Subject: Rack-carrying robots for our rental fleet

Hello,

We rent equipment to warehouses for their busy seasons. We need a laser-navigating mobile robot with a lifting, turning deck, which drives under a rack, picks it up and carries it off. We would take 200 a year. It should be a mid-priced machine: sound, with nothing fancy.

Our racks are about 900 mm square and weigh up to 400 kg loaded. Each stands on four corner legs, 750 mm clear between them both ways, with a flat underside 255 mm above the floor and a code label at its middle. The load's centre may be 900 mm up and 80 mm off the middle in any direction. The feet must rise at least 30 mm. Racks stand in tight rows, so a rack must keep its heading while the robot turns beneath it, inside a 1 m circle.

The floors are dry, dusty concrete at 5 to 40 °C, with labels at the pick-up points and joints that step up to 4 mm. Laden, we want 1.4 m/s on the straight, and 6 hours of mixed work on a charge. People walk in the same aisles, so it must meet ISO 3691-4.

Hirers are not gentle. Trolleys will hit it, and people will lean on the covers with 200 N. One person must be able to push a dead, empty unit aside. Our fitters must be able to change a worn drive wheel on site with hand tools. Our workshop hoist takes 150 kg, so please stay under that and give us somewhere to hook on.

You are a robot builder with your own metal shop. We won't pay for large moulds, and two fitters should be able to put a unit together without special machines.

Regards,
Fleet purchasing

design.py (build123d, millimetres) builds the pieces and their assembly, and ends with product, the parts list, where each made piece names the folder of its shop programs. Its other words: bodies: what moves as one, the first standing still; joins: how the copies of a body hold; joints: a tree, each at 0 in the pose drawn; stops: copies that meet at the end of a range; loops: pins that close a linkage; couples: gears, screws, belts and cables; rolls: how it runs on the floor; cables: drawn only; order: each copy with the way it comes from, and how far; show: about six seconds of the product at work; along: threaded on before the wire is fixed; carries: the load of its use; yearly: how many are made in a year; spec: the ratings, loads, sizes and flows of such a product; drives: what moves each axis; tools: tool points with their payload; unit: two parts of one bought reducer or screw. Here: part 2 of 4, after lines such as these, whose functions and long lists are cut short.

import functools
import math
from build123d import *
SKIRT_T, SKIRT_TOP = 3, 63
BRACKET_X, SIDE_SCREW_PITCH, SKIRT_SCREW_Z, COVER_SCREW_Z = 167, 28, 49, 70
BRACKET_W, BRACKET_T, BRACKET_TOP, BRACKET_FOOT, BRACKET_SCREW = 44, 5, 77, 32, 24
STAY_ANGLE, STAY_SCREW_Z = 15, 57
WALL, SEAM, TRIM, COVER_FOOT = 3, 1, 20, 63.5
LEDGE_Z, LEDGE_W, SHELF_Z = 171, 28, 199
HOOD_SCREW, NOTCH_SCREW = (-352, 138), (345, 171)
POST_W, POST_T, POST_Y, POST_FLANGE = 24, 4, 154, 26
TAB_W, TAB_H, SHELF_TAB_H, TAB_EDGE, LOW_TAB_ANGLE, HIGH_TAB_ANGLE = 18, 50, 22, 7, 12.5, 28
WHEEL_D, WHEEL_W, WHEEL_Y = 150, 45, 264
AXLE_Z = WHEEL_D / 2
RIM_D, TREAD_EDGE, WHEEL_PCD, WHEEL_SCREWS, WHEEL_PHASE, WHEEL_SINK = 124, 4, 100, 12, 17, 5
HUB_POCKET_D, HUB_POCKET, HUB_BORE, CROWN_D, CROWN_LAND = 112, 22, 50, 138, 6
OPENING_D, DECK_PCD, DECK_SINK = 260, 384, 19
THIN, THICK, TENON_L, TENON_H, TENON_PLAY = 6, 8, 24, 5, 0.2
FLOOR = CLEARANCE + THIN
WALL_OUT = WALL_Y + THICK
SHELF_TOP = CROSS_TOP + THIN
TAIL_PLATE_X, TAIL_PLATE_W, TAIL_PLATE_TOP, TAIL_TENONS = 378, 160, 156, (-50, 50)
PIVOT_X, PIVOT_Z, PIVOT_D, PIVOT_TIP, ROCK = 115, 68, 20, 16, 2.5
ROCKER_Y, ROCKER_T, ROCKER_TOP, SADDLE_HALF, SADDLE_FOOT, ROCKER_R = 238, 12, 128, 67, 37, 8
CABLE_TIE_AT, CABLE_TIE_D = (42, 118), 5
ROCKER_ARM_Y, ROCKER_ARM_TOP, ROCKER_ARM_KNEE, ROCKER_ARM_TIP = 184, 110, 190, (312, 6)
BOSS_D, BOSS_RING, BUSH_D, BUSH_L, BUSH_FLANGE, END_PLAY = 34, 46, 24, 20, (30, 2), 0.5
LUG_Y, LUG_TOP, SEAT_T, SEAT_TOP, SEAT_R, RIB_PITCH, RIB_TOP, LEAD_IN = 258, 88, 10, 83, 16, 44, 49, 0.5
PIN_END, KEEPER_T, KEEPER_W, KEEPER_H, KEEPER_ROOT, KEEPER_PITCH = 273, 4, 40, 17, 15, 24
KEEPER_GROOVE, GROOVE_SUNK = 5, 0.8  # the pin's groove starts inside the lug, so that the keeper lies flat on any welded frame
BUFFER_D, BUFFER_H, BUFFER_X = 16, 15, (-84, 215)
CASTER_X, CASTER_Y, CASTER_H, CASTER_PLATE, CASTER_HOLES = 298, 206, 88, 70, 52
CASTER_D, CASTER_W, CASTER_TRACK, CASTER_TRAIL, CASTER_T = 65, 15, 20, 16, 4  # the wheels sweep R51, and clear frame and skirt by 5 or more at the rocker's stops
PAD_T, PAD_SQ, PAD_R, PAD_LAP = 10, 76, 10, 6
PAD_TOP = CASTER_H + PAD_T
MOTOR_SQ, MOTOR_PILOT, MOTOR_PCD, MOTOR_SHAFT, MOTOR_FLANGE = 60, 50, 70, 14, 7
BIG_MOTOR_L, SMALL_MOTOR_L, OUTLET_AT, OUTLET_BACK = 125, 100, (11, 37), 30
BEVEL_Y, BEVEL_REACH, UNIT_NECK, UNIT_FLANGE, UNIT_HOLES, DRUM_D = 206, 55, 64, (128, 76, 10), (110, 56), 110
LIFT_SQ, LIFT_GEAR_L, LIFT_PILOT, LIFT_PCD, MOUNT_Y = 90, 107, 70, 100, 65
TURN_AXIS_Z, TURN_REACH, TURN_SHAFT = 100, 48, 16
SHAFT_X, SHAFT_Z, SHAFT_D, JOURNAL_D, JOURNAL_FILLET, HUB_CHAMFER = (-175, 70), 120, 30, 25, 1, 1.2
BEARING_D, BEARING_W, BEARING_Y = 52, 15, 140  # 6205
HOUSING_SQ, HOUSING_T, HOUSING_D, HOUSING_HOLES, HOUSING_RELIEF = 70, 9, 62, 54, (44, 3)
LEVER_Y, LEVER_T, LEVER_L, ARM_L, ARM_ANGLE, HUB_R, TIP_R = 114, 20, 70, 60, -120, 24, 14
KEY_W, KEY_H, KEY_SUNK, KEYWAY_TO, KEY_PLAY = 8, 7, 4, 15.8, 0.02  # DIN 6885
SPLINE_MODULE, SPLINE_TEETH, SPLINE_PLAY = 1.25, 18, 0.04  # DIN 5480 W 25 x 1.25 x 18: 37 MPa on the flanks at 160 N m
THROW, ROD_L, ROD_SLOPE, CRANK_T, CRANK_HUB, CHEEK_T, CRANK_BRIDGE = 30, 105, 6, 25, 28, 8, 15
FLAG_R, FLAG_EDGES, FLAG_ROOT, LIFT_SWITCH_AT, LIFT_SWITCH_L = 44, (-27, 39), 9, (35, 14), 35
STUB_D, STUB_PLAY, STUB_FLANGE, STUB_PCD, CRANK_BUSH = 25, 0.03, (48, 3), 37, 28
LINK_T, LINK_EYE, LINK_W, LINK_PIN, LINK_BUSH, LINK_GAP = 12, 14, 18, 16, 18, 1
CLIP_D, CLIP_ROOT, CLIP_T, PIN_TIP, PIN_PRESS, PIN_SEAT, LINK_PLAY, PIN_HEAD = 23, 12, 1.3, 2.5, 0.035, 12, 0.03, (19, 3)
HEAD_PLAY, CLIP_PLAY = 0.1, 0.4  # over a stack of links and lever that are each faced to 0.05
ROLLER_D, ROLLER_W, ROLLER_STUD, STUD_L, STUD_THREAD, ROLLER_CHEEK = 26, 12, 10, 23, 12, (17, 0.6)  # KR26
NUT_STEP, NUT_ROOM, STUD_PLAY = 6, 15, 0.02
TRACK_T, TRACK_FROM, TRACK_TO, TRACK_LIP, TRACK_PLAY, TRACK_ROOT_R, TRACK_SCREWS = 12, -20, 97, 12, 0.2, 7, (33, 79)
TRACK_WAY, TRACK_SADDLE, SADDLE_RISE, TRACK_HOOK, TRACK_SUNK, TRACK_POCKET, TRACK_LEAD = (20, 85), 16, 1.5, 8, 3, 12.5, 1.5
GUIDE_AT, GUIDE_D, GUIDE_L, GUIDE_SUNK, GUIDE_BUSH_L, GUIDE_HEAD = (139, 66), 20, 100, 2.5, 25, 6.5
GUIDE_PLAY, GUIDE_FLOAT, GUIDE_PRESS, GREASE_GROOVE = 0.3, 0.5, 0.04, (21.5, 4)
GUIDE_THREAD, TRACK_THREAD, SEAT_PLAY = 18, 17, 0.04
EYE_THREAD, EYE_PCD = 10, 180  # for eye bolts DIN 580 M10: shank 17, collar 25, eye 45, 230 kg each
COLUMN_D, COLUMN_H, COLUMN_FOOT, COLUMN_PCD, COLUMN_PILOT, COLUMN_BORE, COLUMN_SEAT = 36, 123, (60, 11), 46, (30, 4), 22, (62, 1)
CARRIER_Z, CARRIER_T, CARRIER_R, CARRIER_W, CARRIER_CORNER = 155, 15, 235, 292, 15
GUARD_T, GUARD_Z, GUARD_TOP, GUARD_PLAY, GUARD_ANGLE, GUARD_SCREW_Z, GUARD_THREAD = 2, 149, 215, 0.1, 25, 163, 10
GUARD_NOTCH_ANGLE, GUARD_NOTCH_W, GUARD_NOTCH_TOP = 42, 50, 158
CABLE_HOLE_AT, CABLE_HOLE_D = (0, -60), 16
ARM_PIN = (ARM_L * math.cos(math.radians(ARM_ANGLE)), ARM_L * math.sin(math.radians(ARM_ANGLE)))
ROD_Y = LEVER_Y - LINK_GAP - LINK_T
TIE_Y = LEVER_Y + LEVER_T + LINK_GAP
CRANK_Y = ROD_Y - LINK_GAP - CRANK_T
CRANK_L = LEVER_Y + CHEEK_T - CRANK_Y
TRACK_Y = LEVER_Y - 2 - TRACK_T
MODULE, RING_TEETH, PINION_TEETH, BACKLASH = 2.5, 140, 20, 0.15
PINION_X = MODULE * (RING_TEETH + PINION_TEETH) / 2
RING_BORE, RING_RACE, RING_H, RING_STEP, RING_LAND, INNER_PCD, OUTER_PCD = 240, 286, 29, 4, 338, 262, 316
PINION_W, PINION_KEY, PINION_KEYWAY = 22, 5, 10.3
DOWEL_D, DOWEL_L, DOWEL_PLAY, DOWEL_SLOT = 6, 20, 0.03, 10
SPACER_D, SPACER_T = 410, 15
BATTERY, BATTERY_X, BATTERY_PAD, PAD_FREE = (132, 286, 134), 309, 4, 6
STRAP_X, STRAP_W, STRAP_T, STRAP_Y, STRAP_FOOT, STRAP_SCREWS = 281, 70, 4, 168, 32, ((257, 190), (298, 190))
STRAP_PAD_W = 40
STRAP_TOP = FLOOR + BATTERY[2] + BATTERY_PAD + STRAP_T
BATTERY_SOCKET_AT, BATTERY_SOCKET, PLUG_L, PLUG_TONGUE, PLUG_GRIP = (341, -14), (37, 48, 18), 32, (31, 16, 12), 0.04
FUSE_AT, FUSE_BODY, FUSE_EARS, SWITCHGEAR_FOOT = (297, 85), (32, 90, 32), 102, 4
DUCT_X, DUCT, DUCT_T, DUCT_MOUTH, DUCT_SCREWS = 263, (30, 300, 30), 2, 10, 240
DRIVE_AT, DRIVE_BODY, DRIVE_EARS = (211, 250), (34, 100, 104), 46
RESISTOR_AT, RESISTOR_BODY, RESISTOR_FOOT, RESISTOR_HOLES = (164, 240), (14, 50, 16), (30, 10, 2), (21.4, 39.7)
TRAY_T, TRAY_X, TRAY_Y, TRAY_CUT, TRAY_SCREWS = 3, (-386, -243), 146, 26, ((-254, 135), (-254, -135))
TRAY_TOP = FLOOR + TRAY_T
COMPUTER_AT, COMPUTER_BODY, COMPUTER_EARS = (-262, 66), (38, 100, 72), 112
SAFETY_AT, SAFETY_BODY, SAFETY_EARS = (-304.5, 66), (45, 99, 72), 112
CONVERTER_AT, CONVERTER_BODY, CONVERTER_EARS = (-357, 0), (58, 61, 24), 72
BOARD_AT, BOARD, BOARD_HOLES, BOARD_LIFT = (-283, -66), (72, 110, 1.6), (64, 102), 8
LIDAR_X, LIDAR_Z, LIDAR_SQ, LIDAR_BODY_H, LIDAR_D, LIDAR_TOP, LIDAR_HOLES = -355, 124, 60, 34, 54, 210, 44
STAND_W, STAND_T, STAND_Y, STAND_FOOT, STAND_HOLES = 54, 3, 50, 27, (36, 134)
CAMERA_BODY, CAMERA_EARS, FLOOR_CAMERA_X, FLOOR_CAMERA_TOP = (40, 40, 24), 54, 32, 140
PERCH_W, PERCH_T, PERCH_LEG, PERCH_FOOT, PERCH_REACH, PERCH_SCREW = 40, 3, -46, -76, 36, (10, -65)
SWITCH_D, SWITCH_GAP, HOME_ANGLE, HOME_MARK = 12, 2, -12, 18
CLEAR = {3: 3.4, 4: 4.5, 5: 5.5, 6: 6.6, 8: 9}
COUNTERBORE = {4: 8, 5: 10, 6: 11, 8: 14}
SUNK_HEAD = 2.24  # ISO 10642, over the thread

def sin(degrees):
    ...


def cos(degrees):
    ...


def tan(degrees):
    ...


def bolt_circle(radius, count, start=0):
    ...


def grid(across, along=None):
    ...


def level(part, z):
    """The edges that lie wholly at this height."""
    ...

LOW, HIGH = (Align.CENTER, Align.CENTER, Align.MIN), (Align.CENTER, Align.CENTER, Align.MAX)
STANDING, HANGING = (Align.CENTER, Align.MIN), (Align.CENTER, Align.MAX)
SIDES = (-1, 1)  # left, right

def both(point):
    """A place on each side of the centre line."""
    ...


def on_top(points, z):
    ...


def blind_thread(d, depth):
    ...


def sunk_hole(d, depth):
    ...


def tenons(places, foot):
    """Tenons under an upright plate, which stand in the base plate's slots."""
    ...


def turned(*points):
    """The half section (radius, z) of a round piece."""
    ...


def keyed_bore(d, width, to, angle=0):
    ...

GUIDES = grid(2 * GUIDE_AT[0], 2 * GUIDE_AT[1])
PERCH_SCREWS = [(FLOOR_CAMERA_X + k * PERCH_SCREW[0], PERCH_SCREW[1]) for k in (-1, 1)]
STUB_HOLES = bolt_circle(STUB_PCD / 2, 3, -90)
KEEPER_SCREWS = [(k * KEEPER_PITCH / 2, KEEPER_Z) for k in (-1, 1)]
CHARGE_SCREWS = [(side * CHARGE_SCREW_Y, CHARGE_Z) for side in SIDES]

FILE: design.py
def tail_plate_blank():
    with BuildSketch() as blank:
        with Locations((0, FLOOR)):
            Rectangle(TAIL_PLATE_W, TAIL_PLATE_TOP - FLOOR, align=STANDING)
        fillet(vertices().group_by(Axis.Y)[-1], THICK)
        tenons(TAIL_TENONS, FLOOR)
        with Locations((0, COVER_SCREW_Z)):
            RectangleRounded(TAIL_PLATE_W - 60, 40, 15, mode=Mode.SUBTRACT)
    return blank.sketch


def make_tail_plate():
    with BuildPart() as plate:
        extrude(tail_plate_blank(), THIN)
        with on_top(CHARGE_SCREWS, THIN):
            Hole(5 / 2)
    return plate.part


def tab_blank(height):
    with BuildSketch() as blank:
        Rectangle(TAB_W, height, align=STANDING)
        fillet(vertices().group_by(Axis.Y)[-1], 3)
    return blank.sketch


def tab(height, screw_at, d):
    with BuildPart() as plate:
        extrude(tab_blank(height), THIN)
        with Locations((0, screw_at, THIN)):
            Hole(d / 2)
    return plate.part


def make_panel_tab():
    return tab(TAB_H, TAB_H - TAB_EDGE, 5)


def make_shelf_tab():
    return tab(SHELF_TAB_H, SHELF_TAB_H - TAB_EDGE, 5)


def make_skirt_stay():
    """Takes a knock or a foot on the bumper into the base plate."""
    return tab(SKIRT_TOP - FLOOR, STAY_SCREW_Z - FLOOR, 4)


def bent(width, thickness, *corners):
    """A strip bent along these corners of its middle line in YZ, with an inside radius of one thickness."""
    with BuildPart() as strip:
        with BuildSketch(Plane.YZ):
            with BuildLine():
                FilletPolyline(*corners, radius=1.5 * thickness)
            trace(line_width=thickness)
        extrude(amount=width / 2, both=True)
    return strip.part


POST_H, POST_SCREW = LEDGE_Z - WALL - CASTER_H, NOTCH_SCREW[1] - POST_Y


def make_notch_bracket():
    """Carries the rear cover's ledge, over the contact block of the switch beside it."""
    with BuildPart() as bracket:
        add(bent(POST_W, POST_T, (0, 0), (0, POST_H - POST_T / 2), (POST_FLANGE, POST_H - POST_T / 2)))
        with Locations((0, POST_SCREW, POST_H)):
            Hole(5 / 2, POST_T)
    return bracket.part


BRACKET_FACE_HOLES = [(k * SIDE_SCREW_PITCH / 2, z - FLOOR) for z in (SKIRT_SCREW_Z, COVER_SCREW_Z) for k in (-1, 1)]


def make_cover_bracket():
    """Its face is y = 0, and its foot points to -Y."""
    half = BRACKET_T / 2
    with BuildPart() as bracket:
        add(bent(BRACKET_W, BRACKET_T, (-BRACKET_FOOT, half), (-half, half), (-half, BRACKET_TOP - FLOOR)))
        with on_top([(k * SIDE_SCREW_PITCH / 2, -BRACKET_SCREW) for k in (-1, 1)], BRACKET_T):
            Hole(CLEAR[5] / 2, BRACKET_T)
        with Locations(*[Plane((x, 0, z), z_dir=(0, 1, 0)) for x, z in BRACKET_FACE_HOLES]):
            Hole(5 / 2, BRACKET_T)
    return bracket.part


# ======================================================================== rockers

UNIT_SCREWS = [(u, AXLE_Z + v) for u, v in grid(*UNIT_HOLES)]
CABLE_TIES = [(k * CABLE_TIE_AT[0], CABLE_TIE_AT[1]) for k in (-1, 1)]
SEAT_Y, WAIST = WALL_OUT + SEAT_T, RIB_TOP + 6
BOSS_L = LUG_Y - SEAT_Y - 2 * (BUSH_FLANGE[1] + END_PLAY)


def over_buffer(x):
    """The height of a flat that meets the buffer at x when the rocker has swung to its stop."""
    return PIVOT_Z - ((PIVOT_Z - FLOOR - BUFFER_H) * cos(ROCK) - (abs(x - PIVOT_X) + BUFFER_D / 2) * sin(ROCK))


def rocker_blank():
    """A toe over the front buffer, a saddle for the wheel gearbox, and a ring round the boss between the two ribs."""
    toe_x, toe = BUFFER_X[0] - BUFFER_D, over_buffer(BUFFER_X[0])
    with BuildSketch() as blank:
        Polygon((toe_x, AXLE_Z), (toe_x, toe), (-SADDLE_HALF, toe), (-SADDLE_HALF, SADDLE_FOOT), (SADDLE_HALF, SADDLE_FOOT), (SADDLE_HALF, WAIST), (PIVOT_X + BOSS_RING / 2, WAIST),
                (PIVOT_X + BOSS_RING / 2, PIVOT_Z + BOSS_RING / 2), (SADDLE_HALF, ROCKER_TOP), (TRIM / 2 - SADDLE_HALF, ROCKER_TOP), align=None)
        fillet(vertices().filter_by(lambda v: v.X < PIVOT_X or v.Y > PIVOT_Z), ROCKER_R / 2)
        with Locations((PIVOT_X, PIVOT_Z)):
            Circle(BOSS_RING / 2)
            Circle(BOSS_D / 2 + 0.1, mode=Mode.SUBTRACT)
        with Locations((0, AXLE_Z)):
            Circle(UNIT_NECK / 2 + 0.2, mode=Mode.SUBTRACT)
            Rectangle(UNIT_NECK + 0.4, AXLE_Z, align=HANGING, mode=Mode.SUBTRACT)
    return blank.sketch


def make_rocker():
    """The motor's leads are tied along its inner face."""
    with BuildPart() as rocker:
        extrude(rocker_blank(), ROCKER_T, dir=(0, 0, 1))
        for points, d in ((UNIT_SCREWS, 6), (CABLE_TIES, CABLE_TIE_D)):
            with on_top(points, ROCKER_T):
                Hole(d / 2)
    return rocker.part


def rocker_arm_blank():
    """From the inner end of the boss it passes the servo drive, with a heel over the rear buffer, and lies on the caster's pad and against its edge."""
    front, pad, heel, (tip, tip_h) = PIVOT_X - BOSS_RING / 2, CASTER_X - PAD_SQ / 2, over_buffer(BUFFER_X[1]), ROCKER_ARM_TIP
    with BuildSketch() as blank:
        Polygon((front, WAIST), (ROCKER_ARM_KNEE, WAIST), (BUFFER_X[1] - BUFFER_D, heel), (BUFFER_X[1] + BUFFER_D, heel), (pad, CASTER_H - PAD_LAP), (pad, PAD_TOP), (tip, PAD_TOP),
                (tip, PAD_TOP + tip_h), (pad, ROCKER_ARM_TOP), (ROCKER_ARM_KNEE, ROCKER_ARM_TOP), (front, PIVOT_Z + BOSS_RING / 2), align=None)
        fillet(vertices().filter_by(lambda v: v.X < pad - 1 and (v.X > PIVOT_X or v.Y > PIVOT_Z)), ROCKER_R / 2)
        with Locations((PIVOT_X, PIVOT_Z)):
            Circle(BOSS_RING / 2)
            Circle(BOSS_D / 2 + 0.1, mode=Mode.SUBTRACT)
    return blank.sketch


def make_rocker_arm():
    with BuildPart() as arm:
        extrude(rocker_arm_blank(), ROCKER_T, dir=(0, 0, 1))
    return arm.part


def make_rocker_boss():
    with BuildPart() as boss:
        Cylinder(BOSS_D / 2, BOSS_L, align=LOW)
        Cylinder(BUSH_D / 2, BOSS_L, align=LOW, mode=Mode.SUBTRACT)
        chamfer(edges().filter_by(GeomType.CIRCLE), 0.5)
    return boss.part


def rear_pad_blank():
    with BuildSketch() as blank:
        RectangleRounded(PAD_SQ, PAD_SQ, PAD_R)
    return blank.sketch


def make_rear_pad():
    with BuildPart() as pad:
        extrude(rear_pad_blank(), PAD_T)
        with on_top(grid(CASTER_HOLES), PAD_T):
            Hole(8 / 2)
    return pad.part


PIVOT_L, PIVOT_GROOVE, PIVOT_PLAY, TIP_LEAD = PIN_END - SEAT_Y, LUG_Y + THICK - GROOVE_SUNK - SEAT_Y, 0.06, 2


def make_pivot_pin():
    """Its thin tip picks up the rocker's bushes, and its shoulder, at z = 0, stops it where the keeper meets the groove."""
    with BuildPart() as pin:
        Cylinder((PIVOT_D - PIVOT_PLAY) / 2, PIVOT_L, align=LOW)
        chamfer(edges().filter_by(GeomType.CIRCLE), 1)
        Cylinder((PIVOT_TIP - PIVOT_PLAY) / 2, SEAT_T + TIP_LEAD, align=HIGH)
        chamfer(level(pin, -SEAT_T - TIP_LEAD), TIP_LEAD)
        with BuildSketch(Plane.XZ):
            with Locations((KEEPER_ROOT / 2, PIVOT_GROOVE)):
                Rectangle(PIVOT_D, KEEPER_GROOVE, align=(Align.MIN, Align.MIN))
        revolve(axis=Axis.Z, mode=Mode.SUBTRACT)
    return pin.part


def keeper_blank():
    with BuildSketch() as blank:
        RectangleRounded(KEEPER_W, KEEPER_H, 2)
        with Locations(*[(u, 0) for u, _ in KEEPER_SCREWS]):
            Circle(CLEAR[5] / 2, mode=Mode.SUBTRACT)
    return blank.sketch


def make_keeper():
    with BuildPart() as keeper:
        extrude(keeper_blank(), KEEPER_T)
    return keeper.part


# ======================================================================== lift

SHAFT_END, JOURNAL_FIT = BEARING_Y + BEARING_W, 0.012  # k6
KEY_AT = LEVER_Y + LEVER_T / 2


def make_cross_shaft():
    """Its keyways face the levers' hanging arms, away from the side that the push rod bends into tension."""
    with BuildPart() as shaft:
        Cylinder(SHAFT_D / 2, 2 * LEVER_Y)
        Cylinder((JOURNAL_D + JOURNAL_FIT) / 2, 2 * SHAFT_END)
        fillet([e for e in level(shaft, LEVER_Y) + level(shaft, -LEVER_Y) if e.radius < SHAFT_D / 2 - JOURNAL_FILLET], JOURNAL_FILLET)
        chamfer(level(shaft, SHAFT_END) + level(shaft, -SHAFT_END), 1)
        with BuildSketch(Plane.YZ.offset(JOURNAL_D / 2 - KEY_SUNK)):
            with Locations((0, KEY_AT), (0, -KEY_AT)):
                SlotCenterToCenter(LEVER_T, KEY_W, rotation=90)
        extrude(amount=KEY_H, mode=Mode.SUBTRACT)
    return shaft.part


def lever_blank():
    """A bell crank: the roller's arm lies along X, and the other hangs down; on the right it takes the links."""
    with BuildSketch() as blank:
        for length, angle in ((LEVER_L, 0), (ARM_L, ARM_ANGLE)):
            taper = math.degrees(math.acos((HUB_R - TIP_R) / length))
            tip = Vector(length * cos(angle), length * sin(angle))
            flanks = [Vector(cos(angle + k * taper), sin(angle + k * taper)) for k in (-1, 1)]
            Polygon(flanks[0] * HUB_R, tip + flanks[0] * TIP_R, tip + flanks[1] * TIP_R, flanks[1] * HUB_R, align=None)
            with Locations(tip):
                Circle(TIP_R)
        Circle(HUB_R)
        fillet(vertices().filter_by(lambda v: v.X > 1 and v.Y < -TIP_R - 1 and v.X < HUB_R), TIP_R)
    return blank.sketch


LEVER_BORE = JOURNAL_D + 0.03


def make_left_lever():
    """The step in its outer face is the seat of the cam follower's nut. The shaft and the stud enter its inner face, z = 0, by chamfers; the hub's clears the shaft's fillet."""
    with BuildPart() as lever:
        with BuildSketch():
            add(lever_blank())
            keyed_bore(LEVER_BORE, KEY_W, KEYWAY_TO, ARM_ANGLE)
        extrude(amount=LEVER_T, dir=(0, 0, 1))
        with Locations((LEVER_L, 0, LEVER_T)):
            Box(2 * NUT_ROOM, 2 * HUB_R, NUT_STEP, align=HIGH, mode=Mode.SUBTRACT)
            Hole(ROLLER_STUD / 2)
        for x, d, lead in ((0, LEVER_BORE, HUB_CHAMFER), (LEVER_L, ROLLER_STUD, LEAD_IN)):
            with Locations(Plane((x, 0, 0), z_dir=(0, 0, -1))):
                CounterSinkHole(d / 2, d / 2 + lead, 2 * lead, 90)
    return lever.part


def make_right_lever():
    """Of plate that is sold hardened and tempered, 30 HRC: the push rod and the tie link, one on each face, cock the pin in its eye."""
    with BuildPart() as lever:
        add(mirror(make_left_lever(), Plane.XY.offset(LEVER_T / 2), mode=Mode.PRIVATE))
        with Locations(Plane((*ARM_PIN, 0), z_dir=(0, 0, -1))):  # the pin comes from outside
            CounterSinkHole(LINK_PIN / 2, LINK_PIN / 2 + LEAD_IN, counter_sink_angle=90)
    return lever.part


SPACER_RING = (32, JOURNAL_D + 0.2, BEARING_Y - LEVER_Y - LEVER_T)


def make_shaft_spacer():
    with BuildPart() as ring:
        Cylinder(SPACER_RING[0] / 2, SPACER_RING[2], align=LOW)
        Cylinder(SPACER_RING[1] / 2, SPACER_RING[2], align=LOW, mode=Mode.SUBTRACT)
    return ring.part


SHIM_T = 2.5  # a ring of this thickness locates each shaft on the right; on the left a wave spring takes up the welded frame's 0.7 each way
HOUSING_REACH, HOUSING_SEAT, HOUSING_PLAY = WALL_OUT - BEARING_Y, WALL_OUT - SHAFT_END - SHIM_T, 0.06


def housing_outline():
    with BuildSketch() as outline:
        RectangleRounded(HOUSING_SQ, HOUSING_SQ, 6)
    return outline.sketch


def make_bearing_housing():
    """Its flange bears at z = 0, and its spigot reaches through the wall along +Z."""
    with BuildPart() as housing:
        extrude(housing_outline(), -HOUSING_T)
        Cylinder((HOUSING_D - HOUSING_PLAY) / 2, HOUSING_REACH, align=LOW)
        with Locations((0, 0, HOUSING_REACH)):
            Hole(BEARING_D / 2, HOUSING_REACH - HOUSING_SEAT)
            Hole(HOUSING_RELIEF[0] / 2, HOUSING_REACH - HOUSING_SEAT + HOUSING_RELIEF[1])
        chamfer(level(housing, HOUSING_REACH), 0.5)
        with Locations(*[Plane((u, v, -HOUSING_T), z_dir=(0, 0, -1)) for u, v in grid(HOUSING_HOLES)]):
            CounterSinkHole(CLEAR[6] / 2, 6 * SUNK_HEAD / 2, HOUSING_T, 90)
    return housing.part


def spline(hub):
    """Corners of the shaft's teeth, or of their ways in the hub; the flanks are straight"""
    tip, mean = JOURNAL_D / 2 - 0.1 * SPLINE_MODULE * (not hub), JOURNAL_D / 2 - 0.55 * SPLINE_MODULE

    def corner(tooth, radius, way):
        half = math.pi * mean / SPLINE_TEETH / 2 + (hub - 1) * SPLINE_PLAY / 2 - (radius - mean) * tan(30)
        angle = 90 + 360 * tooth / SPLINE_TEETH + way * math.degrees(half / radius)
        return radius * cos(angle), radius * sin(angle)
    return [corner(tooth, *at) for tooth in range(SPLINE_TEETH) for at in ((tip - SPLINE_MODULE, -1), (tip, -1), (tip, 1), (tip - SPLINE_MODULE, 1))]


def crank_outline():
    """The fan round the pin is the flag of the lift switches: each sees it within 11 degrees of its dead centre, or 1 of the stroke."""
    with BuildSketch() as outline:
        Polygon((0, 0), *[(2 * FLAG_R * cos(angle), 2 * FLAG_R * sin(angle)) for angle in FLAG_EDGES], align=None)
        Circle(FLAG_R, mode=Mode.INTERSECT)
        fillet(vertices().filter_by(lambda v: v.X > 1), 3)
        Circle(CRANK_HUB)
        fillet(vertices().filter_by(lambda v: abs(v.Y) > 1 and math.hypot(v.X, v.Y) < CRANK_HUB + 1), FLAG_ROOT)
    return outline.sketch


FORK_TO = CRANK_L - CRANK_T


def make_crank():
    """A fork round the push rod: the outer cheek, from z = 0, runs on the stub, and a bridge on the side that the rod never sweeps joins it to the splined hub."""
    with BuildPart() as crank:
        extrude(crank_outline(), CRANK_L, dir=(0, 0, 1))
        with Locations((0, -CRANK_BRIDGE, CHEEK_T)):
            Box(3 * FLAG_R, 2 * FLAG_R, FORK_TO - CHEEK_T, align=(Align.CENTER, Align.MIN, Align.MIN), mode=Mode.SUBTRACT)
        Cylinder(CRANK_BUSH / 2, CHEEK_T, align=LOW, mode=Mode.SUBTRACT)
        with BuildSketch():
            Polygon(*spline(hub=True), align=None)
        extrude(amount=CRANK_L, mode=Mode.SUBTRACT)
        with Locations((0, 0, CRANK_L)):
            CounterSinkHole(JOURNAL_D / 2 - 2 * SPLINE_MODULE, JOURNAL_D / 2 + LEAD_IN, CRANK_T, 90)
        with Locations((THROW, 0, CRANK_L)):
            CounterBoreHole(LINK_PIN / 2, PIN_HEAD[0] / 2 + 0.5, CRANK_T - PIN_SEAT)
        with Locations(Plane((0, 0, CRANK_L - CRANK_T / 2), z_dir=(0, -1, 0))):
            Cylinder(6 / 2, CRANK_HUB + 1, align=LOW, mode=Mode.SUBTRACT)
    return crank.part


STUB_L = THICK + LINK_GAP + CHEEK_T - LEAD_IN


def make_crank_stub():
    """The ground journal of the crank's outer bearing; its flange bears at z = 0."""
    with BuildPart() as stub:
        Cylinder((STUB_D - STUB_PLAY) / 2, STUB_L, align=HIGH)
        chamfer(level(stub, -STUB_L), LEAD_IN)
        Cylinder(STUB_FLANGE[0] / 2, STUB_FLANGE[1], align=LOW)
        with on_top(STUB_HOLES, STUB_FLANGE[1]):
            CounterSinkHole(CLEAR[4] / 2, 4 * SUNK_HEAD / 2, STUB_FLANGE[1], 90)
    return stub.part


def link_blank(length):
    with BuildSketch() as blank:
        Rectangle(length, LINK_W, align=(Align.MIN, Align.CENTER))
        with Locations((0, 0), (length, 0)):
            Circle(LINK_EYE)
        fillet(vertices().filter_by(lambda v: abs(abs(v.Y) - LINK_W / 2) < 0.01), 2 * LINK_EYE)
    return blank.sketch


def link(length):
    with BuildPart() as bar:
        extrude(link_blank(length), LINK_T, dir=(0, 0, 1))
        with on_top([(0, 0), (length, 0)], LINK_T):
            Hole(LINK_BUSH / 2)
    return bar.part


TIE_L = SHAFT_X[1] - SHAFT_X[0]


def make_push_rod():
    return link(ROD_L)


def make_tie_link():
    return link(TIE_L)


PIN_Y = TIE_Y + LINK_T + HEAD_PLAY
SHORT_GRIP, LONG_GRIP, CRANK_PIN_L = PIN_Y - LEVER_Y + CLIP_PLAY, PIN_Y - ROD_Y + CLIP_PLAY, PIN_SEAT + FORK_TO


def link_pin(length):
    """Hardened and ground; its head bears at z = 0, and its tip has a lead-in."""
    with BuildPart() as pin:
        Cylinder((LINK_PIN - LINK_PLAY) / 2, length, align=HIGH)
        chamfer(level(pin, -length), 1)
        Cylinder(PIN_HEAD[0] / 2, PIN_HEAD[1], align=LOW)
        chamfer(level(pin, PIN_HEAD[1]), 0.5)
    return pin.part


def clipped_pin(grip):
    """It is pushed home by hand, and an E-clip keeps it."""
    with BuildPart() as pin:
        add(link_pin(grip + CLIP_T + PIN_TIP))
        with BuildSketch(Plane.XZ):
            with Locations((CLIP_ROOT / 2, -grip)):
                Rectangle(LINK_PIN, CLIP_T + 0.05, align=(Align.MIN, Align.MAX))
        revolve(axis=Axis.Z, mode=Mode.SUBTRACT)
    return pin.part


def make_short_pin():
    return clipped_pin(SHORT_GRIP)


def make_long_pin():
    return clipped_pin(LONG_GRIP)


def make_crank_pin():
    """Pressed into the crank's hub up to its head."""
    with BuildPart() as pin:
        add(link_pin(CRANK_PIN_L))
        Cylinder((LINK_PIN + PIN_PRESS) / 2, PIN_SEAT, align=HIGH)
    return pin.part


TRACK_HALF, TRACK_TOP = ROLLER_D / 2, CARRIER_Z + TRACK_SUNK - SHAFT_Z


def track_way(stock=0):
    with BuildSketch() as way:
        with Locations((sum(TRACK_WAY) / 2, -TRACK_PLAY / 2)):
            RectangleRounded(TRACK_WAY[1] - TRACK_WAY[0] - 2 * stock, ROLLER_D + TRACK_PLAY - 2 * stock, TRACK_ROOT_R)
    return way.sketch


def track_blank(stock=0):
    """A closed loop round a roller, drawn about the cross shaft's axis with the lift down; its lower bar holds the carrier down.
    Until the carrier is on, it stands upright on the roller and on the saddle that hooks over the shaft.
    The frame's 0.7 each way moves the rollers 0.9: the saddle stands 2.5 over the shaft, and the way runs on 1.8 or more past each end of the roller's travel.
    Both faces of the way are induction hardened to 55 HRC and ground."""
    foot = -TRACK_HALF - TRACK_PLAY - TRACK_LIP
    with BuildSketch() as blank:
        Polygon((TRACK_SADDLE, foot), (TRACK_TO, foot), (TRACK_TO, TRACK_TOP + stock), (TRACK_FROM, TRACK_TOP + stock), (TRACK_FROM, TRACK_HOOK), (0, TRACK_HOOK), (0, SADDLE_RISE),
                (TRACK_SADDLE, SADDLE_RISE), align=None)
        fillet(vertices().group_by(Axis.Y)[0], TRACK_LIP)
        with Locations((0, SADDLE_RISE)):
            Circle(TRACK_SADDLE, mode=Mode.SUBTRACT)
        add(track_way(stock), mode=Mode.SUBTRACT)
    return blank.sketch


def make_track():
    with BuildPart() as track:
        extrude(track_blank(), TRACK_T, dir=(0, 0, 1))
        with Locations(*[Plane((x, TRACK_TOP, TRACK_T / 2), z_dir=(0, 1, 0)) for x in TRACK_SCREWS]):
            blind_thread(6, TRACK_THREAD)
    return track.part


def make_guide_column():
    with BuildPart() as column:
        Cylinder(COLUMN_FOOT[0] / 2, COLUMN_FOOT[1], align=LOW)
        Cylinder(COLUMN_D / 2, COLUMN_H, align=LOW)
        Cylinder(COLUMN_PILOT[0] / 2, COLUMN_PILOT[1], align=HIGH)
        with Locations((0, 0, COLUMN_H)):
            CounterBoreHole(COLUMN_BORE / 2, BUSH_D / 2, GUIDE_BUSH_L)
        chamfer(level(column, COLUMN_H) + [e for e in level(column, -COLUMN_PILOT[1]) if e.radius > COLUMN_BORE / 2], 0.5)
        with on_top(bolt_circle(COLUMN_PCD / 2, 3), COLUMN_FOOT[1]):
            Hole(CLEAR[5] / 2, COLUMN_FOOT[1])
    return column.part


def make_guide_bush():
    """Turned, as a stock bush runs too close for four posts. Pressed in, it leaves 0.13 all round its rod, of which a column's lean takes 0.03 over the stroke
    and 30 K between the aluminium carrier and the steel frame 0.05. Its groove is packed with grease."""
    with BuildPart() as bush:
        Cylinder((BUSH_D + GUIDE_PRESS) / 2, GUIDE_BUSH_L, align=LOW)
        Hole((GUIDE_D + GUIDE_PLAY) / 2)
        chamfer(edges().filter_by(GeomType.CIRCLE), LEAD_IN)
        with Locations((0, 0, GUIDE_BUSH_L / 2)):
            Cylinder(GREASE_GROOVE[0] / 2, GREASE_GROOVE[1], mode=Mode.SUBTRACT)
    return bush.part


def make_guide_rod():
    """Hangs from z = 0."""
    with BuildPart() as rod:
        Cylinder(GUIDE_D / 2, GUIDE_L, align=HIGH)
        chamfer(level(rod, 0), LEAD_IN)
        chamfer(level(rod, -GUIDE_L), TIP_LEAD)
        blind_thread(8, GUIDE_THREAD)
    return rod.part


CARRIER_SCREWS = [(x + u, side * (TRACK_Y + TRACK_T / 2)) for x in SHAFT_X for side in SIDES for u in TRACK_SCREWS]
TURN_SCREWS = [(PINION_X + u, v) for u, v in bolt_circle(MOTOR_PCD / 2, 4, 45)]
INNER_SCREWS, INNER_DOWELS = bolt_circle(INNER_PCD / 2, 8, 22.5), bolt_circle(INNER_PCD / 2, 2, 90)
OUTER_SCREWS, OUTER_DOWELS = bolt_circle(OUTER_PCD / 2, 8, 22.5), bolt_circle(OUTER_PCD / 2, 2, 90)
CAMERA_SCREWS, HOME_AT = [(k * CAMERA_EARS / 2, 0) for k in (-1, 1)], (OUTER_PCD / 2 * cos(HOME_ANGLE), OUTER_PCD / 2 * sin(HOME_ANGLE))
EYES = bolt_circle(EYE_PCD / 2, 4, 45)
GUARD_SCREWS = [end + side * GUARD_ANGLE for end in (0, 180) for side in SIDES]
GUARD_R, GUARD_NOTCHES = CARRIER_R + GUARD_PLAY, [180 + side * GUARD_NOTCH_ANGLE for side in SIDES]


def on_rim(angle, radius, z):
    """A plane that faces outward from the deck's axis."""
    return Plane((radius * cos(angle), radius * sin(angle), z), (-sin(angle), cos(angle), 0), (cos(angle), sin(angle), 0))


def carrier_blank():
    with BuildSketch() as blank:
        Circle(CARRIER_R)
        Rectangle(3 * CARRIER_R, CARRIER_W, mode=Mode.INTERSECT)
        fillet(vertices().filter_by(lambda v: abs(v.Y) > 1), CARRIER_CORNER)
        with Locations(CABLE_HOLE_AT):
            Circle(CABLE_HOLE_D / 2, mode=Mode.SUBTRACT)
    return blank.sketch


def dowel_slot(at):
    with BuildSketch(mode=Mode.PRIVATE) as slot:
        with Locations(at):
            SlotOverall(DOWEL_SLOT, DOWEL_D + DOWEL_PLAY, rotation=90)
    return slot.sketch


def dowel_holes(places):
    """A reamed hole centres the slewing ring, and a slot along the line of the two dowels stops it turning."""
    with BuildSketch(mode=Mode.PRIVATE) as holes:
        with Locations(places[0]):
            Circle((DOWEL_D + DOWEL_PLAY) / 2)
        add(dowel_slot(places[1]))
    return holes.sketch


def track_pockets():
    with BuildSketch(mode=Mode.PRIVATE) as pockets:
        with Locations(*[at for x in SHAFT_X for at in both((x + (TRACK_FROM + TRACK_TO) / 2, TRACK_Y + TRACK_T / 2))]):
            SlotCenterToCenter(TRACK_TO - TRACK_FROM, TRACK_POCKET)
    return pockets.sketch


def make_carrier():
    """Its underside has a seat for each guide rod, in which the rod floats until it is tightened, and a pocket with a lead-in for each track.
    For a crane, four eye bolts are screwed into it through the deck's opening: each collar lies flat on it, over 15 of thread."""
    with BuildPart() as carrier:
        extrude(carrier_blank(), CARRIER_T, dir=(0, 0, 1))
        extrude(track_pockets(), TRACK_SUNK, dir=(0, 0, 1), mode=Mode.SUBTRACT)
        chamfer([edge for wire in faces().sort_by(Axis.Z)[0].inner_wires() if len(wire.edges()) > 1 for edge in wire.edges()], TRACK_LEAD)
        extrude(dowel_holes(INNER_DOWELS), CARRIER_T, dir=(0, 0, 1), mode=Mode.SUBTRACT)
        with on_top(CARRIER_SCREWS, CARRIER_T):
            sunk_hole(6, 7)
        with on_top(GUIDES, CARRIER_T):
            sunk_hole(8, GUIDE_HEAD)
        with on_top(TURN_SCREWS, CARRIER_T):
            sunk_hole(5, 6)
        for points, d in ((INNER_SCREWS, 8), (EYES, EYE_THREAD), (CAMERA_SCREWS, 4), ([HOME_AT], SWITCH_D), ([(PINION_X, 0)], MOTOR_PILOT)):
            with on_top(points, CARRIER_T):
                Hole(d / 2)
        with on_top(GUIDES, 0):
            Cylinder((GUIDE_D + GUIDE_FLOAT) / 2, GUIDE_SUNK, align=LOW, mode=Mode.SUBTRACT)
        with Locations(*[on_rim(angle, CARRIER_R, GUARD_SCREW_Z - CARRIER_Z) for angle in GUARD_SCREWS]):
            blind_thread(3, GUARD_THREAD)
    return carrier.part


def make_gear_guard():
    """A rolled ring that rises with the carrier and keeps hands from the gears. Fully raised, its lower edge is still 6 inside the covers' collar,
    which it passes at 3; at the two notches over the front bearing housings the gap is under 4, too little for a fingertip."""
    with BuildPart() as guard:
        with BuildSketch(Plane.XY.offset(GUARD_Z)):
            Circle(GUARD_R + GUARD_T)
            Circle(GUARD_R, mode=Mode.SUBTRACT)
        extrude(amount=GUARD_TOP - GUARD_Z)
        with Locations(*[on_rim(angle, GUARD_R, GUARD_Z) for angle in GUARD_NOTCHES]):
            Box(GUARD_NOTCH_W, 2 * (GUARD_NOTCH_TOP - GUARD_Z), 4 * GUARD_T, mode=Mode.SUBTRACT)
        with Locations(*[on_rim(angle, GUARD_R + GUARD_T, GUARD_SCREW_Z) for angle in GUARD_SCREWS]):
            CounterSinkHole(CLEAR[3] / 2, 3 * SUNK_HEAD / 2, 2 * GUARD_T, 90)
    return guard.part

# ======================================================================== deck turn

def gear_outline(teeth):
    """Involute teeth of 20 degrees, with a gap on +X."""
    pitch = MODULE * teeth / 2
    base, tip, root = pitch * cos(20), pitch + MODULE, pitch - 1.25 * MODULE
    start = max(base, root)

    def flank(radius, tooth, way):
        roll = math.acos(min(base / radius, 1))
        half = (math.pi * MODULE / 2 - BACKLASH) / (2 * pitch) + tan(20) - math.radians(20) - math.tan(roll) + roll
        angle = 360 * (tooth + 0.5) / teeth + way * math.degrees(half)
        return radius * cos(angle), radius * sin(angle)
    with BuildLine() as tooth:
        for way in (-1, 1):
            ThreePointArc(flank(start, 0, way), flank(pitch, 0, way), flank(tip, 0, way))
            if root < start:
                Line(flank(root, 0, way), flank(start, 0, way))
        RadiusArc(flank(tip, 0, -1), flank(tip, 0, 1), -tip)
        RadiusArc(flank(root, 0, 1), flank(root, 1, -1), -root)
    with BuildSketch() as gear:
        add(Face(Wire([edge.rotate(Axis.Z, 360 * k / teeth) for k in range(teeth) for edge in tooth.edges()])))
    return gear.sketch


PINION_BORE = TURN_SHAFT + 0.02


def make_pinion():
    with BuildPart() as pinion:
        with BuildSketch():
            add(gear_outline(PINION_TEETH))
            keyed_bore(PINION_BORE, PINION_KEY, PINION_KEYWAY)
        extrude(amount=PINION_W, dir=(0, 0, 1))
    return pinion.part


def deck_spacer_blank(stock=0):
    with BuildSketch() as blank:
        Circle(SPACER_D / 2)
        Circle(OPENING_D / 2 - stock, mode=Mode.SUBTRACT)
    return blank.sketch


def make_deck_spacer():
    with BuildPart() as spacer:
        extrude(deck_spacer_blank(), SPACER_T)
        with on_top(OUTER_SCREWS, SPACER_T):
            sunk_hole(8, 9)
        with on_top(bolt_circle(DECK_PCD / 2, 8), SPACER_T):
            Hole(8 / 2)
        extrude(dowel_holes(OUTER_DOWELS), SPACER_T, dir=(0, 0, 1), mode=Mode.SUBTRACT)
    return spacer.part


# ======================================================================== carriers of the electrics

def ears(at, pitch):
    """The two screw holes of a unit that lies along Y."""
    return [(at[0], at[1] + k * pitch / 2) for k in (-1, 1)]


STRAP_THREADS = [(x - STRAP_X, y) for x, y in ears(FUSE_AT, FUSE_EARS) + ears((DUCT_X, 0), DUCT_SCREWS)]
STRAP_HOLES = [(x - STRAP_X, side * y) for x, y in STRAP_SCREWS for side in SIDES]


def hat(width, thickness, inside, foot, height):
    """Feet on z = 0; inside: from the middle to the inner face of a leg."""
    leg, half = inside + thickness / 2, thickness / 2
    return bent(width, thickness, (-inside - foot, half), (-leg, half), (-leg, height - half), (leg, height - half), (leg, half), (inside + foot, half))


def make_battery_strap():
    """Holds the battery down, and carries the fuse holder and the duct of the cables that cross the robot."""
    with BuildPart() as strap:
        add(hat(STRAP_W, STRAP_T, STRAP_Y, STRAP_FOOT, STRAP_TOP - SHELF_TOP))
        with on_top(STRAP_HOLES, STRAP_T):
            Hole(CLEAR[6] / 2, STRAP_T)
        with on_top(STRAP_THREADS, STRAP_TOP - SHELF_TOP):
            Hole(4 / 2, STRAP_T)
    return strap.part


def strap_pad_blank():
    with BuildSketch() as blank:
        RectangleRounded(STRAP_PAD_W, BATTERY[1] - TRIM, 5)
    return blank.sketch


def make_strap_pad():
    """Closed-cell EPDM sponge, squeezed by a third."""
    with BuildPart() as pad:
        extrude(strap_pad_blank(), PAD_FREE)
    return pad.part


def make_lidar_stand():
    with BuildPart() as stand:
        add(hat(STAND_W, STAND_T, STAND_Y, STAND_FOOT, LIDAR_Z - TRAY_TOP))
        with on_top(grid(*STAND_HOLES), STAND_T):
            Hole(CLEAR[3] / 2, STAND_T)
        with on_top(grid(LIDAR_HOLES), LIDAR_Z - TRAY_TOP):
            Hole(CLEAR[4] / 2, STAND_T)
    return stand.part


PERCH_H = FLOOR_CAMERA_TOP - FLOOR + PERCH_T


def make_camera_bracket():
    """The floor camera hangs under its top."""
    half = PERCH_T / 2
    with BuildPart() as bracket:
        add(bent(PERCH_W, PERCH_T, (PERCH_FOOT, half), (PERCH_LEG, half), (PERCH_LEG, PERCH_H - half), (PERCH_REACH, PERCH_H - half)))
        with on_top([(x - FLOOR_CAMERA_X, y) for x, y in PERCH_SCREWS], PERCH_T):
            Hole(CLEAR[5] / 2, PERCH_T)
        with on_top(ears((0, 0), CAMERA_EARS), PERCH_H):
            Hole(4 / 2, PERCH_T)
    return bracket.part


TRAY_UNIT_SCREWS = ears(COMPUTER_AT, COMPUTER_EARS) + ears(SAFETY_AT, SAFETY_EARS) + ears(CONVERTER_AT, CONVERTER_EARS)
STAND_SCREWS = [(LIDAR_X + u, v) for u, v in grid(*STAND_HOLES)]
STANDOFFS, STANDOFF_D = [(BOARD_AT[0] + u, BOARD_AT[1] + v) for u, v in grid(*BOARD_HOLES)], 4.2


def tray_blank():
    with BuildSketch() as blank:
        with Locations((TRAY_X[0], 0)):
            Rectangle(TRAY_X[1] - TRAY_X[0], 2 * TRAY_Y, align=(Align.MIN, Align.CENTER))
        chamfer(vertices().group_by(Axis.X)[0], TRAY_CUT)
        fillet(vertices(), 4)
        with Locations(*TRAY_SCREWS, *both(HOOD_SCREW)):
            Circle(CLEAR[5] / 2, mode=Mode.SUBTRACT)
    return blank.sketch


def make_tray():
    with BuildPart() as tray:
        extrude(tray_blank(), TRAY_T)
        for points, d in ((TRAY_UNIT_SCREWS + STAND_SCREWS, 3), (STANDOFFS, STANDOFF_D)):
            with on_top(points, TRAY_T):
                Hole(d / 2)
    return tray.part


def make_io_board():
    """Distributes 24 V, reads the three proximity switches, passes the lift's two on to the safety relay, and switches the lamps, the sounder and the charge contactor."""
    with BuildPart() as board:
        with BuildSketch():
            Rectangle(*BOARD[:2])
            with Locations(*grid(*BOARD_HOLES)):
                Circle(3.2 / 2, mode=Mode.SUBTRACT)
        extrude(amount=BOARD[2])
    return board.part


# ======================================================================== bought units

def socket(d, height):
    """A keyed round socket."""
    Cylinder(d / 2, height, align=LOW)


def motor_case(length):
    """Servo motor: flange, stator barrel, brake and encoder cap. The shaft leaves along +Z, and the leads' outlets stand on its +Y side."""
    cap = 26
    with BuildPart() as case:
        with BuildSketch():
            RectangleRounded(MOTOR_SQ, MOTOR_SQ, 3)
        extrude(amount=-MOTOR_FLANGE)
        with BuildSketch(Plane.XY.offset(-MOTOR_FLANGE)):
            Rectangle(MOTOR_SQ, MOTOR_SQ)
            with Locations(*grid(MOTOR_SQ)):
                RectangleRounded(21, 21, 5, mode=Mode.SUBTRACT)
        extrude(amount=MOTOR_FLANGE + cap - length)
        Cylinder(MOTOR_SQ / 2 - 3, length, align=HIGH)
        Cylinder(MOTOR_PILOT / 2 - 0.01, 3, align=LOW)
        for k, width in ((1, 15), (-1, 12)):  # moulded outlets of the flying leads: power with brake, and encoder
            with Locations((k * OUTLET_AT[0], OUTLET_AT[1] - 3, OUTLET_BACK - length)):
                Box(width, 18, 18, align=LOW)
        revolve(rotor_section(length, 0.3), Axis.Z, mode=Mode.SUBTRACT)
        with on_top(bolt_circle(MOTOR_PCD / 2, 4, 45), 0):
            Hole(CLEAR[5] / 2, MOTOR_FLANGE)
    return case.part


def rotor_section(length, gap=0):
    """Shaft, magnet pack, brake disc and encoder disc."""
    shaft, journal = MOTOR_SHAFT / 2, MOTOR_SHAFT / 2 + gap / 10
    points = [(0, 6 - length - gap)]
    for radius, start, end in ((15, 10 - length, 12 - length), (21, 33 - length, 38 - length), (16, 52 - length, -18)):
        points += [(journal, points[-1][1])] * (len(points) == 1) + [(journal, start - gap), (radius + gap, start - gap), (radius + gap, end + gap), (journal, end + gap)]
    return turned(*points, (journal if gap else shaft, 28), (0, 28))


def motor_key(reach):
    """The key that comes in the motor's shaft, 5 wide, or its way in a gearbox's sleeve."""
    with Locations((0, 0, 26 - reach)):
        return Box(MOTOR_SHAFT / 2 + 2, PINION_KEY, reach, align=(Align.MIN, Align.CENTER, Align.MIN), mode=Mode.PRIVATE)


def motor_rotor(length):
    with BuildPart() as rotor:
        revolve(rotor_section(length), Axis.Z)
        add(motor_key(18))
    return rotor.part


def make_big_motor():
    return motor_case(BIG_MOTOR_L)


def make_big_rotor():
    return motor_rotor(BIG_MOTOR_L)


def make_small_motor():
    return motor_case(SMALL_MOTOR_L)


def make_small_rotor():
    return motor_rotor(SMALL_MOTOR_L)


def motor_seat(face, reach):
    """In a gearbox: the motor's pilot and threads, and the room of the input shaft."""
    with Locations(face):
        Hole(MOTOR_PILOT / 2 + 0.01, 4)
        Hole(13.03, 32.3)
        Hole(6.03, reach)
        with PolarLocations(MOTOR_PCD / 2, 4, 45):
            Hole(5 / 2, 12)


def gear_input(reach):
    """Keyed sleeve and input shaft, in the motor's coordinates."""
    with BuildPart() as shaft:
        revolve(turned((MOTOR_SHAFT / 2, 6), (13, 6), (13, 32), (6, 32), (6, reach), (0, reach), (0, 29), (MOTOR_SHAFT / 2, 29)), Axis.Z)
        add(motor_key(TRIM), mode=Mode.SUBTRACT)
    return shaft.part


# Wheel gearbox: a bevel stage and a planetary hub. Its flange bears at z = 0, the wheel is toward +Z and the motor toward +X.
BEVEL_Z, DRUM_FROM, DRUM_TO = BEVEL_Y - ROCKER_Y - ROCKER_T, UNIT_FLANGE[2] + 1, WHEEL_Y + HUB_POCKET - ROCKER_Y - ROCKER_T
WHEEL_MOTOR_FACE = Plane((BEVEL_REACH, 0, BEVEL_Z), (0, 1, 0), (1, 0, 0))


def make_wheel_gearbox():
    with BuildPart() as case:
        with BuildSketch():
            RectangleRounded(*UNIT_FLANGE[:2], 9)
        extrude(amount=UNIT_FLANGE[2])
        Cylinder(UNIT_NECK / 2, -BEVEL_Z - MOTOR_SQ / 2, align=HIGH)
        Cylinder(UNIT_NECK / 2, DRUM_TO - 8, align=LOW)
        with BuildSketch(WHEEL_MOTOR_FACE):
            RectangleRounded(MOTOR_SQ, MOTOR_SQ, 3)
        extrude(amount=-BEVEL_REACH - UNIT_NECK / 2)
        with Locations((0, 0, DRUM_TO)):
            Hole(12.03, DRUM_TO - BEVEL_Z + 20.3)
        motor_seat(WHEEL_MOTOR_FACE, BEVEL_REACH)
        with on_top(grid(*UNIT_HOLES), UNIT_FLANGE[2]):
            CounterBoreHole(CLEAR[6] / 2, COUNTERBORE[6] / 2, 6, UNIT_FLANGE[2])
    return case.part


def make_wheel_drum():
    with BuildPart() as hub:
        revolve(turned((0, BEVEL_Z - 20), (12, BEVEL_Z - 20), (12, DRUM_TO - 7.7), (UNIT_NECK / 2 + 0.03, DRUM_TO - 7.7), (UNIT_NECK / 2 + 0.03, DRUM_FROM), (DRUM_D / 2, DRUM_FROM),
                       (DRUM_D / 2, DRUM_TO), (HUB_BORE / 2 - 0.02, DRUM_TO), (HUB_BORE / 2 - 0.02, DRUM_TO + 11), (HUB_BORE / 2 - 1, DRUM_TO + 12), (0, DRUM_TO + 12)), Axis.Z)
        with on_top(bolt_circle(WHEEL_PCD / 2, WHEEL_SCREWS, WHEEL_PHASE), DRUM_TO):
            Hole(4 / 2, 10)
    return hub.part


# Lift gearbox: three planetary stages. Its flange bears at z = 0, and the shaft leaves along +Z.
LIFT_SHAFT_END = CRANK_Y + CRANK_T - MOUNT_Y - 0.5


def make_lift_gearbox():
    with BuildPart() as case:
        with BuildSketch():
            RectangleRounded(LIFT_SQ, LIFT_SQ, 8)
        extrude(amount=-TRIM)
        Cylinder(LIFT_SQ / 2 - 1, LIFT_GEAR_L - TRIM, align=HIGH)
        with BuildSketch():
            RectangleRounded(MOTOR_SQ, MOTOR_SQ, 3)
        extrude(amount=-LIFT_GEAR_L)
        Cylinder(LIFT_PILOT / 2 - 0.02, 5, align=LOW)
        revolve(turned((0, -60.3), (30.03, -60.3), (30.03, -19.7), (15.03, -19.7), (15.03, 6), (0, 6)), Axis.Z, mode=Mode.SUBTRACT)
        motor_seat(Plane((0, 0, -LIFT_GEAR_L), z_dir=(0, 0, -1)), LIFT_GEAR_L - 50)
        with on_top(bolt_circle(LIFT_PCD / 2, 4, 45), 0):
            Hole(6 / 2, 15)
    return case.part


def keyway(radius, sunk, middle, length, width):
    with BuildSketch(Plane.YZ.offset(radius - sunk)) as slot:
        with Locations((0, middle)):
            SlotOverall(length, width, rotation=90)
    return slot.sketch


def make_lift_output():
    shoulder, tip = CRANK_Y - MOUNT_Y, JOURNAL_D / 2
    with BuildPart() as shaft:
        with BuildSketch(Plane.XY.offset(shoulder)):
            Polygon(*spline(hub=False), align=None)
        extrude(amount=LIFT_SHAFT_END - shoulder)
        revolve(turned((tip, LIFT_SHAFT_END - TIP_LEAD), (tip, LIFT_SHAFT_END), (tip - TIP_LEAD, LIFT_SHAFT_END)), Axis.Z, mode=Mode.SUBTRACT)
        revolve(turned((0, -50), (6.1, -50), (6.1, -60), (30, -60), (30, -20), (15, -20), (15, shoulder), (0, shoulder)), Axis.Z)
    return shaft.part


# Turn gearbox: a planetary and a bevel stage. Its flange bears at z = 0, the shaft leaves along +Z and the motor is toward +Y.
TURN_MOTOR_FACE = Plane((0, TURN_REACH, TURN_AXIS_Z - CARRIER_Z), (1, 0, 0), (0, 1, 0))
PINION_SEAT, PINION_KEY_L = CARRIER_T + RING_STEP, 20


def make_turn_gearbox():
    with BuildPart() as case:
        with BuildSketch():
            RectangleRounded(MOTOR_SQ + 2, MOTOR_SQ + 2, 3)
        extrude(amount=TURN_AXIS_Z - CARRIER_Z - MOTOR_SQ / 2 - 2)
        with BuildSketch(TURN_MOTOR_FACE):
            RectangleRounded(MOTOR_SQ, MOTOR_SQ, 3)
        extrude(amount=-TURN_REACH)
        Cylinder(MOTOR_PILOT / 2 - 0.02, 5, align=LOW)
        with Locations((0, 0, 5)):
            Hole(10.03, CARRIER_Z - TURN_AXIS_Z + 25.3)
        with Locations((0, 0, -10)):
            Cylinder(18.3, 20.6, align=HIGH, mode=Mode.SUBTRACT)
        motor_seat(TURN_MOTOR_FACE, TURN_REACH)
        with on_top(bolt_circle(MOTOR_PCD / 2, 4, 45), 0):
            Hole(5 / 2, 14)
    return case.part


def make_turn_output():
    foot, end = TURN_AXIS_Z - CARRIER_Z - 20, PINION_SEAT + PINION_W - 0.5
    with BuildPart() as shaft:
        revolve(turned((0, foot), (10, foot), (10, -30.3), (18, -30.3), (18, -10.3), (10, -10.3), (10, PINION_SEAT), (TURN_SHAFT / 2, PINION_SEAT), (TURN_SHAFT / 2, end - 0.5), (TURN_SHAFT / 2 - 0.5, end), (0, end)), Axis.Z)
        extrude(keyway(TURN_SHAFT / 2, 3, PINION_SEAT + PINION_KEY_L / 2 + 1, PINION_KEY_L, PINION_KEY), PINION_KEY, mode=Mode.SUBTRACT)
        with Locations((0, 0, end)):
            Hole(6 / 2, 14)
    return shaft.part


def ball_row(d):
    """The row of balls in the slewing ring, as a ring."""
    with Locations((0, 0, (RING_H + RING_STEP) / 2)):
        return Torus(RING_RACE / 2, d / 2, mode=Mode.PRIVATE)


def make_inner_ring():
    with BuildPart() as ring:
        Cylinder(RING_RACE / 2, RING_H, align=LOW)
        Cylinder(RING_BORE / 2, RING_H, align=LOW, mode=Mode.SUBTRACT)
        add(ball_row(10))
        with on_top(INNER_SCREWS, RING_H):
            sunk_hole(8, 9)
        with on_top(INNER_DOWELS, 0):
            Cylinder(DOWEL_D / 2, DOWEL_L / 2, align=LOW, mode=Mode.SUBTRACT)
    return ring.part


def make_geared_ring():
    top = RING_H + RING_STEP
    with BuildPart() as ring:
        extrude(Pos(0, 0, RING_STEP) * gear_outline(RING_TEETH), PINION_W, dir=(0, 0, 1))
        with Locations((0, 0, RING_STEP)):
            Cylinder(RING_LAND / 2, RING_H, align=LOW)
        Cylinder(RING_RACE / 2 + 0.1, top, align=LOW, mode=Mode.SUBTRACT)
        add(ball_row(10.2), mode=Mode.SUBTRACT)
        for points, d, depth in ((OUTER_SCREWS, 8, 18), (OUTER_DOWELS, DOWEL_D, DOWEL_L / 2)):
            with on_top(points, top):
                Hole(d / 2, depth)
        with on_top([HOME_AT], RING_STEP):
            Cylinder(HOME_MARK / 2, 6, align=LOW, mode=Mode.SUBTRACT)  # the home mark
    return ring.part


# Swivel caster: the plate's top is z = CASTER_H, and the wheels trail toward +X. Twin wheels roll round each other as it swings, where one wide tread would scrub.
RACE_D, RACE_Z, FORK_T, CASTER_AXLE = 54, 78, 3, 10


def make_caster_plate():
    with BuildPart() as plate:
        with BuildSketch(Plane.XY.offset(CASTER_H)):
            RectangleRounded(CASTER_PLATE, CASTER_PLATE, 8)
            with Locations(*grid(CASTER_HOLES)):
                Circle(CLEAR[8] / 2, mode=Mode.SUBTRACT)
        extrude(amount=-CASTER_T)
        revolve(turned((0, CASTER_H), (0, RACE_Z - 11), (11, RACE_Z - 11), (11, RACE_Z - 8.1), (7, RACE_Z - 8.1), (7, RACE_Z), (RACE_D / 2, RACE_Z), (RACE_D / 2, CASTER_H)), Axis.Z)
    return plate.part


def make_caster_fork():
    inside = (CASTER_TRACK + CASTER_W) / 2 + 0.5
    with BuildPart() as fork:
        with Locations((0, 0, RACE_Z - 0.05)):
            Cylinder(RACE_D / 2, 8, align=HIGH)
            Cylinder(7.04, 8, align=HIGH, mode=Mode.SUBTRACT)
        with BuildSketch(Plane.XZ.offset(inside), Plane.XZ.offset(-inside - FORK_T)):
            Polygon((-16, RACE_Z - 7), (-16, RACE_Z - 14), (CASTER_TRAIL - 9, CASTER_D / 2 - 4), (CASTER_TRAIL + 10, CASTER_D / 2), (16, RACE_Z - 7), align=None)
            with Locations((CASTER_TRAIL, CASTER_D / 2)):
                Circle(10.5)
        extrude(amount=FORK_T)
        with Locations(Plane.XZ.shift_origin((CASTER_TRAIL, 0, CASTER_D / 2))):
            Cylinder(CASTER_AXLE / 2, 2 * (inside + FORK_T + 2))
            Cylinder(CASTER_AXLE / 2 + 3, CASTER_TRACK - CASTER_W - 0.4)
    return fork.part


def make_caster_wheel():
    with BuildPart() as wheel:
        Cylinder(CASTER_D / 2, CASTER_W)
        fillet(edges().filter_by(GeomType.CIRCLE), 2)
        Hole(CASTER_AXLE / 2 + 0.03)
    return wheel.part


def make_roller_stud():
    """Cam follower KR26: the stud goes through the lever along -Z."""
    shank, cheek, gap = (ROLLER_STUD - STUD_PLAY) / 2, ROLLER_CHEEK[0] / 2, ROLLER_CHEEK[1]
    with BuildPart() as stud:
        revolve(turned((0, -STUD_L), (ROLLER_STUD / 2, -STUD_L), (ROLLER_STUD / 2, STUD_THREAD - STUD_L), (shank, STUD_THREAD - STUD_L), (shank, 0), (cheek, 0), (cheek, 2), (6.5, 2),
                       (6.5, ROLLER_W + 2 * gap - 2), (cheek, ROLLER_W + 2 * gap - 2), (cheek, ROLLER_W + 2 * gap), (0, ROLLER_W + 2 * gap)), Axis.Z)
        hex_socket(5, ROLLER_W + 2 * gap, 4)
    return stud.part


def make_roller():
    with BuildPart() as roller:
        with Locations((0, 0, ROLLER_W / 2 + ROLLER_CHEEK[1])):
            Cylinder(ROLLER_D / 2, ROLLER_W)
            Cylinder(6.53, ROLLER_W, mode=Mode.SUBTRACT)
        for z in (0, ROLLER_W + 2 * ROLLER_CHEEK[1]):
            with Locations((0, 0, z)):
                Cylinder(ROLLER_CHEEK[0] / 2 + 0.1, 4.2, mode=Mode.SUBTRACT)
    return roller.part


def make_battery():
    """With the keyed power socket on its top and the CAN socket on its front."""
    with BuildPart() as pack:
        Box(*BATTERY, align=LOW)
        fillet(edges().filter_by(Axis.Z), 6)
        with Locations((BATTERY_SOCKET_AT[0] - BATTERY_X, BATTERY_SOCKET_AT[1], BATTERY[2] + BATTERY_SOCKET[2] / 2)):
            Box(*BATTERY_SOCKET)
            with Locations((0, BATTERY_SOCKET[1] / 2, 0)):
                Box(*PLUG_TONGUE, align=(Align.CENTER, Align.MAX, Align.CENTER), mode=Mode.SUBTRACT)
        with Locations(Plane((-BATTERY[0] / 2, -110, 111), z_dir=(-1, 0, 0))):
            socket(13, 8)
    return pack.part


def make_battery_plug():
    """Its tongue points to -Y."""
    with BuildPart() as plug:
        Box(BATTERY_SOCKET[0], PLUG_L, BATTERY_SOCKET[2] - 2, align=(Align.CENTER, Align.MIN, Align.CENTER))
        Box(*PLUG_TONGUE[:2], PLUG_TONGUE[2] + PLUG_GRIP, align=(Align.CENTER, Align.MAX, Align.CENTER))
    return plug.part


def boxed_unit(body, pitch, sockets, ear=3, d=4, turn=0):
    """A housing on a foot with two ears along Y, or turned from there, and plug sockets on its top: (x, y, length, width) each."""
    with BuildPart() as unit:
        with BuildSketch(Plane.XY.rotated((0, 0, turn))):
            RectangleRounded(min(body[0], 30), pitch + 10, 3)
            with Locations(*ears((0, 0), pitch)):
                Circle(CLEAR[d] / 2, mode=Mode.SUBTRACT)
        extrude(amount=ear)
        Box(*body, align=LOW)
        for x, y, length, width in sockets:
            with Locations((x, y, body[2])):
                Box(length, width, 6, align=LOW)
    return unit.part


def make_servo_drive():
    """Two channels; the fins face forward."""
    with BuildPart() as drive:
        add(boxed_unit(DRIVE_BODY, DRIVE_EARS, [(x, y, 12, 15) for x in (-8, 8) for y in (-38, -19, 0, 19, 38)], turn=90))
        with Locations((-DRIVE_BODY[0] / 2, 0, DRIVE_BODY[2] / 2)):
            with GridLocations(1, 9, 1, 10):
                Box(12, 5, DRIVE_BODY[2] - 16, mode=Mode.SUBTRACT)
    return drive.part


def make_braking_resistor():
    """An aluminium case with a foot at two opposite corners; a lead leaves each end."""
    width, length, thickness = RESISTOR_FOOT
    with BuildPart() as resistor:
        Box(*RESISTOR_BODY, align=LOW)
        fillet(edges().filter_by(Axis.Y).group_by(Axis.Z)[-1], 4)
        with BuildSketch():
            with Locations(*grid(width / 2, RESISTOR_BODY[1] - length)[::2]):
                Rectangle(width / 2, length)
            with Locations(*grid(*RESISTOR_HOLES)[::2]):
                Circle(CLEAR[3] / 2, mode=Mode.SUBTRACT)
        extrude(amount=thickness)
    return resistor.part


def make_computer():
    with BuildPart() as computer:
        add(boxed_unit(COMPUTER_BODY, COMPUTER_EARS, [(x, y, 13, 15) for x in (-9, 9) for y in (-36, -12, 12, 36)], d=3))
        with Locations((COMPUTER_BODY[0] / 2, 0, COMPUTER_BODY[2] / 2)):  # the fins face the cross wall's window
            with GridLocations(1, 9, 1, 10):
                Box(8, 5, COMPUTER_BODY[2] - 16, mode=Mode.SUBTRACT)
    return computer.part
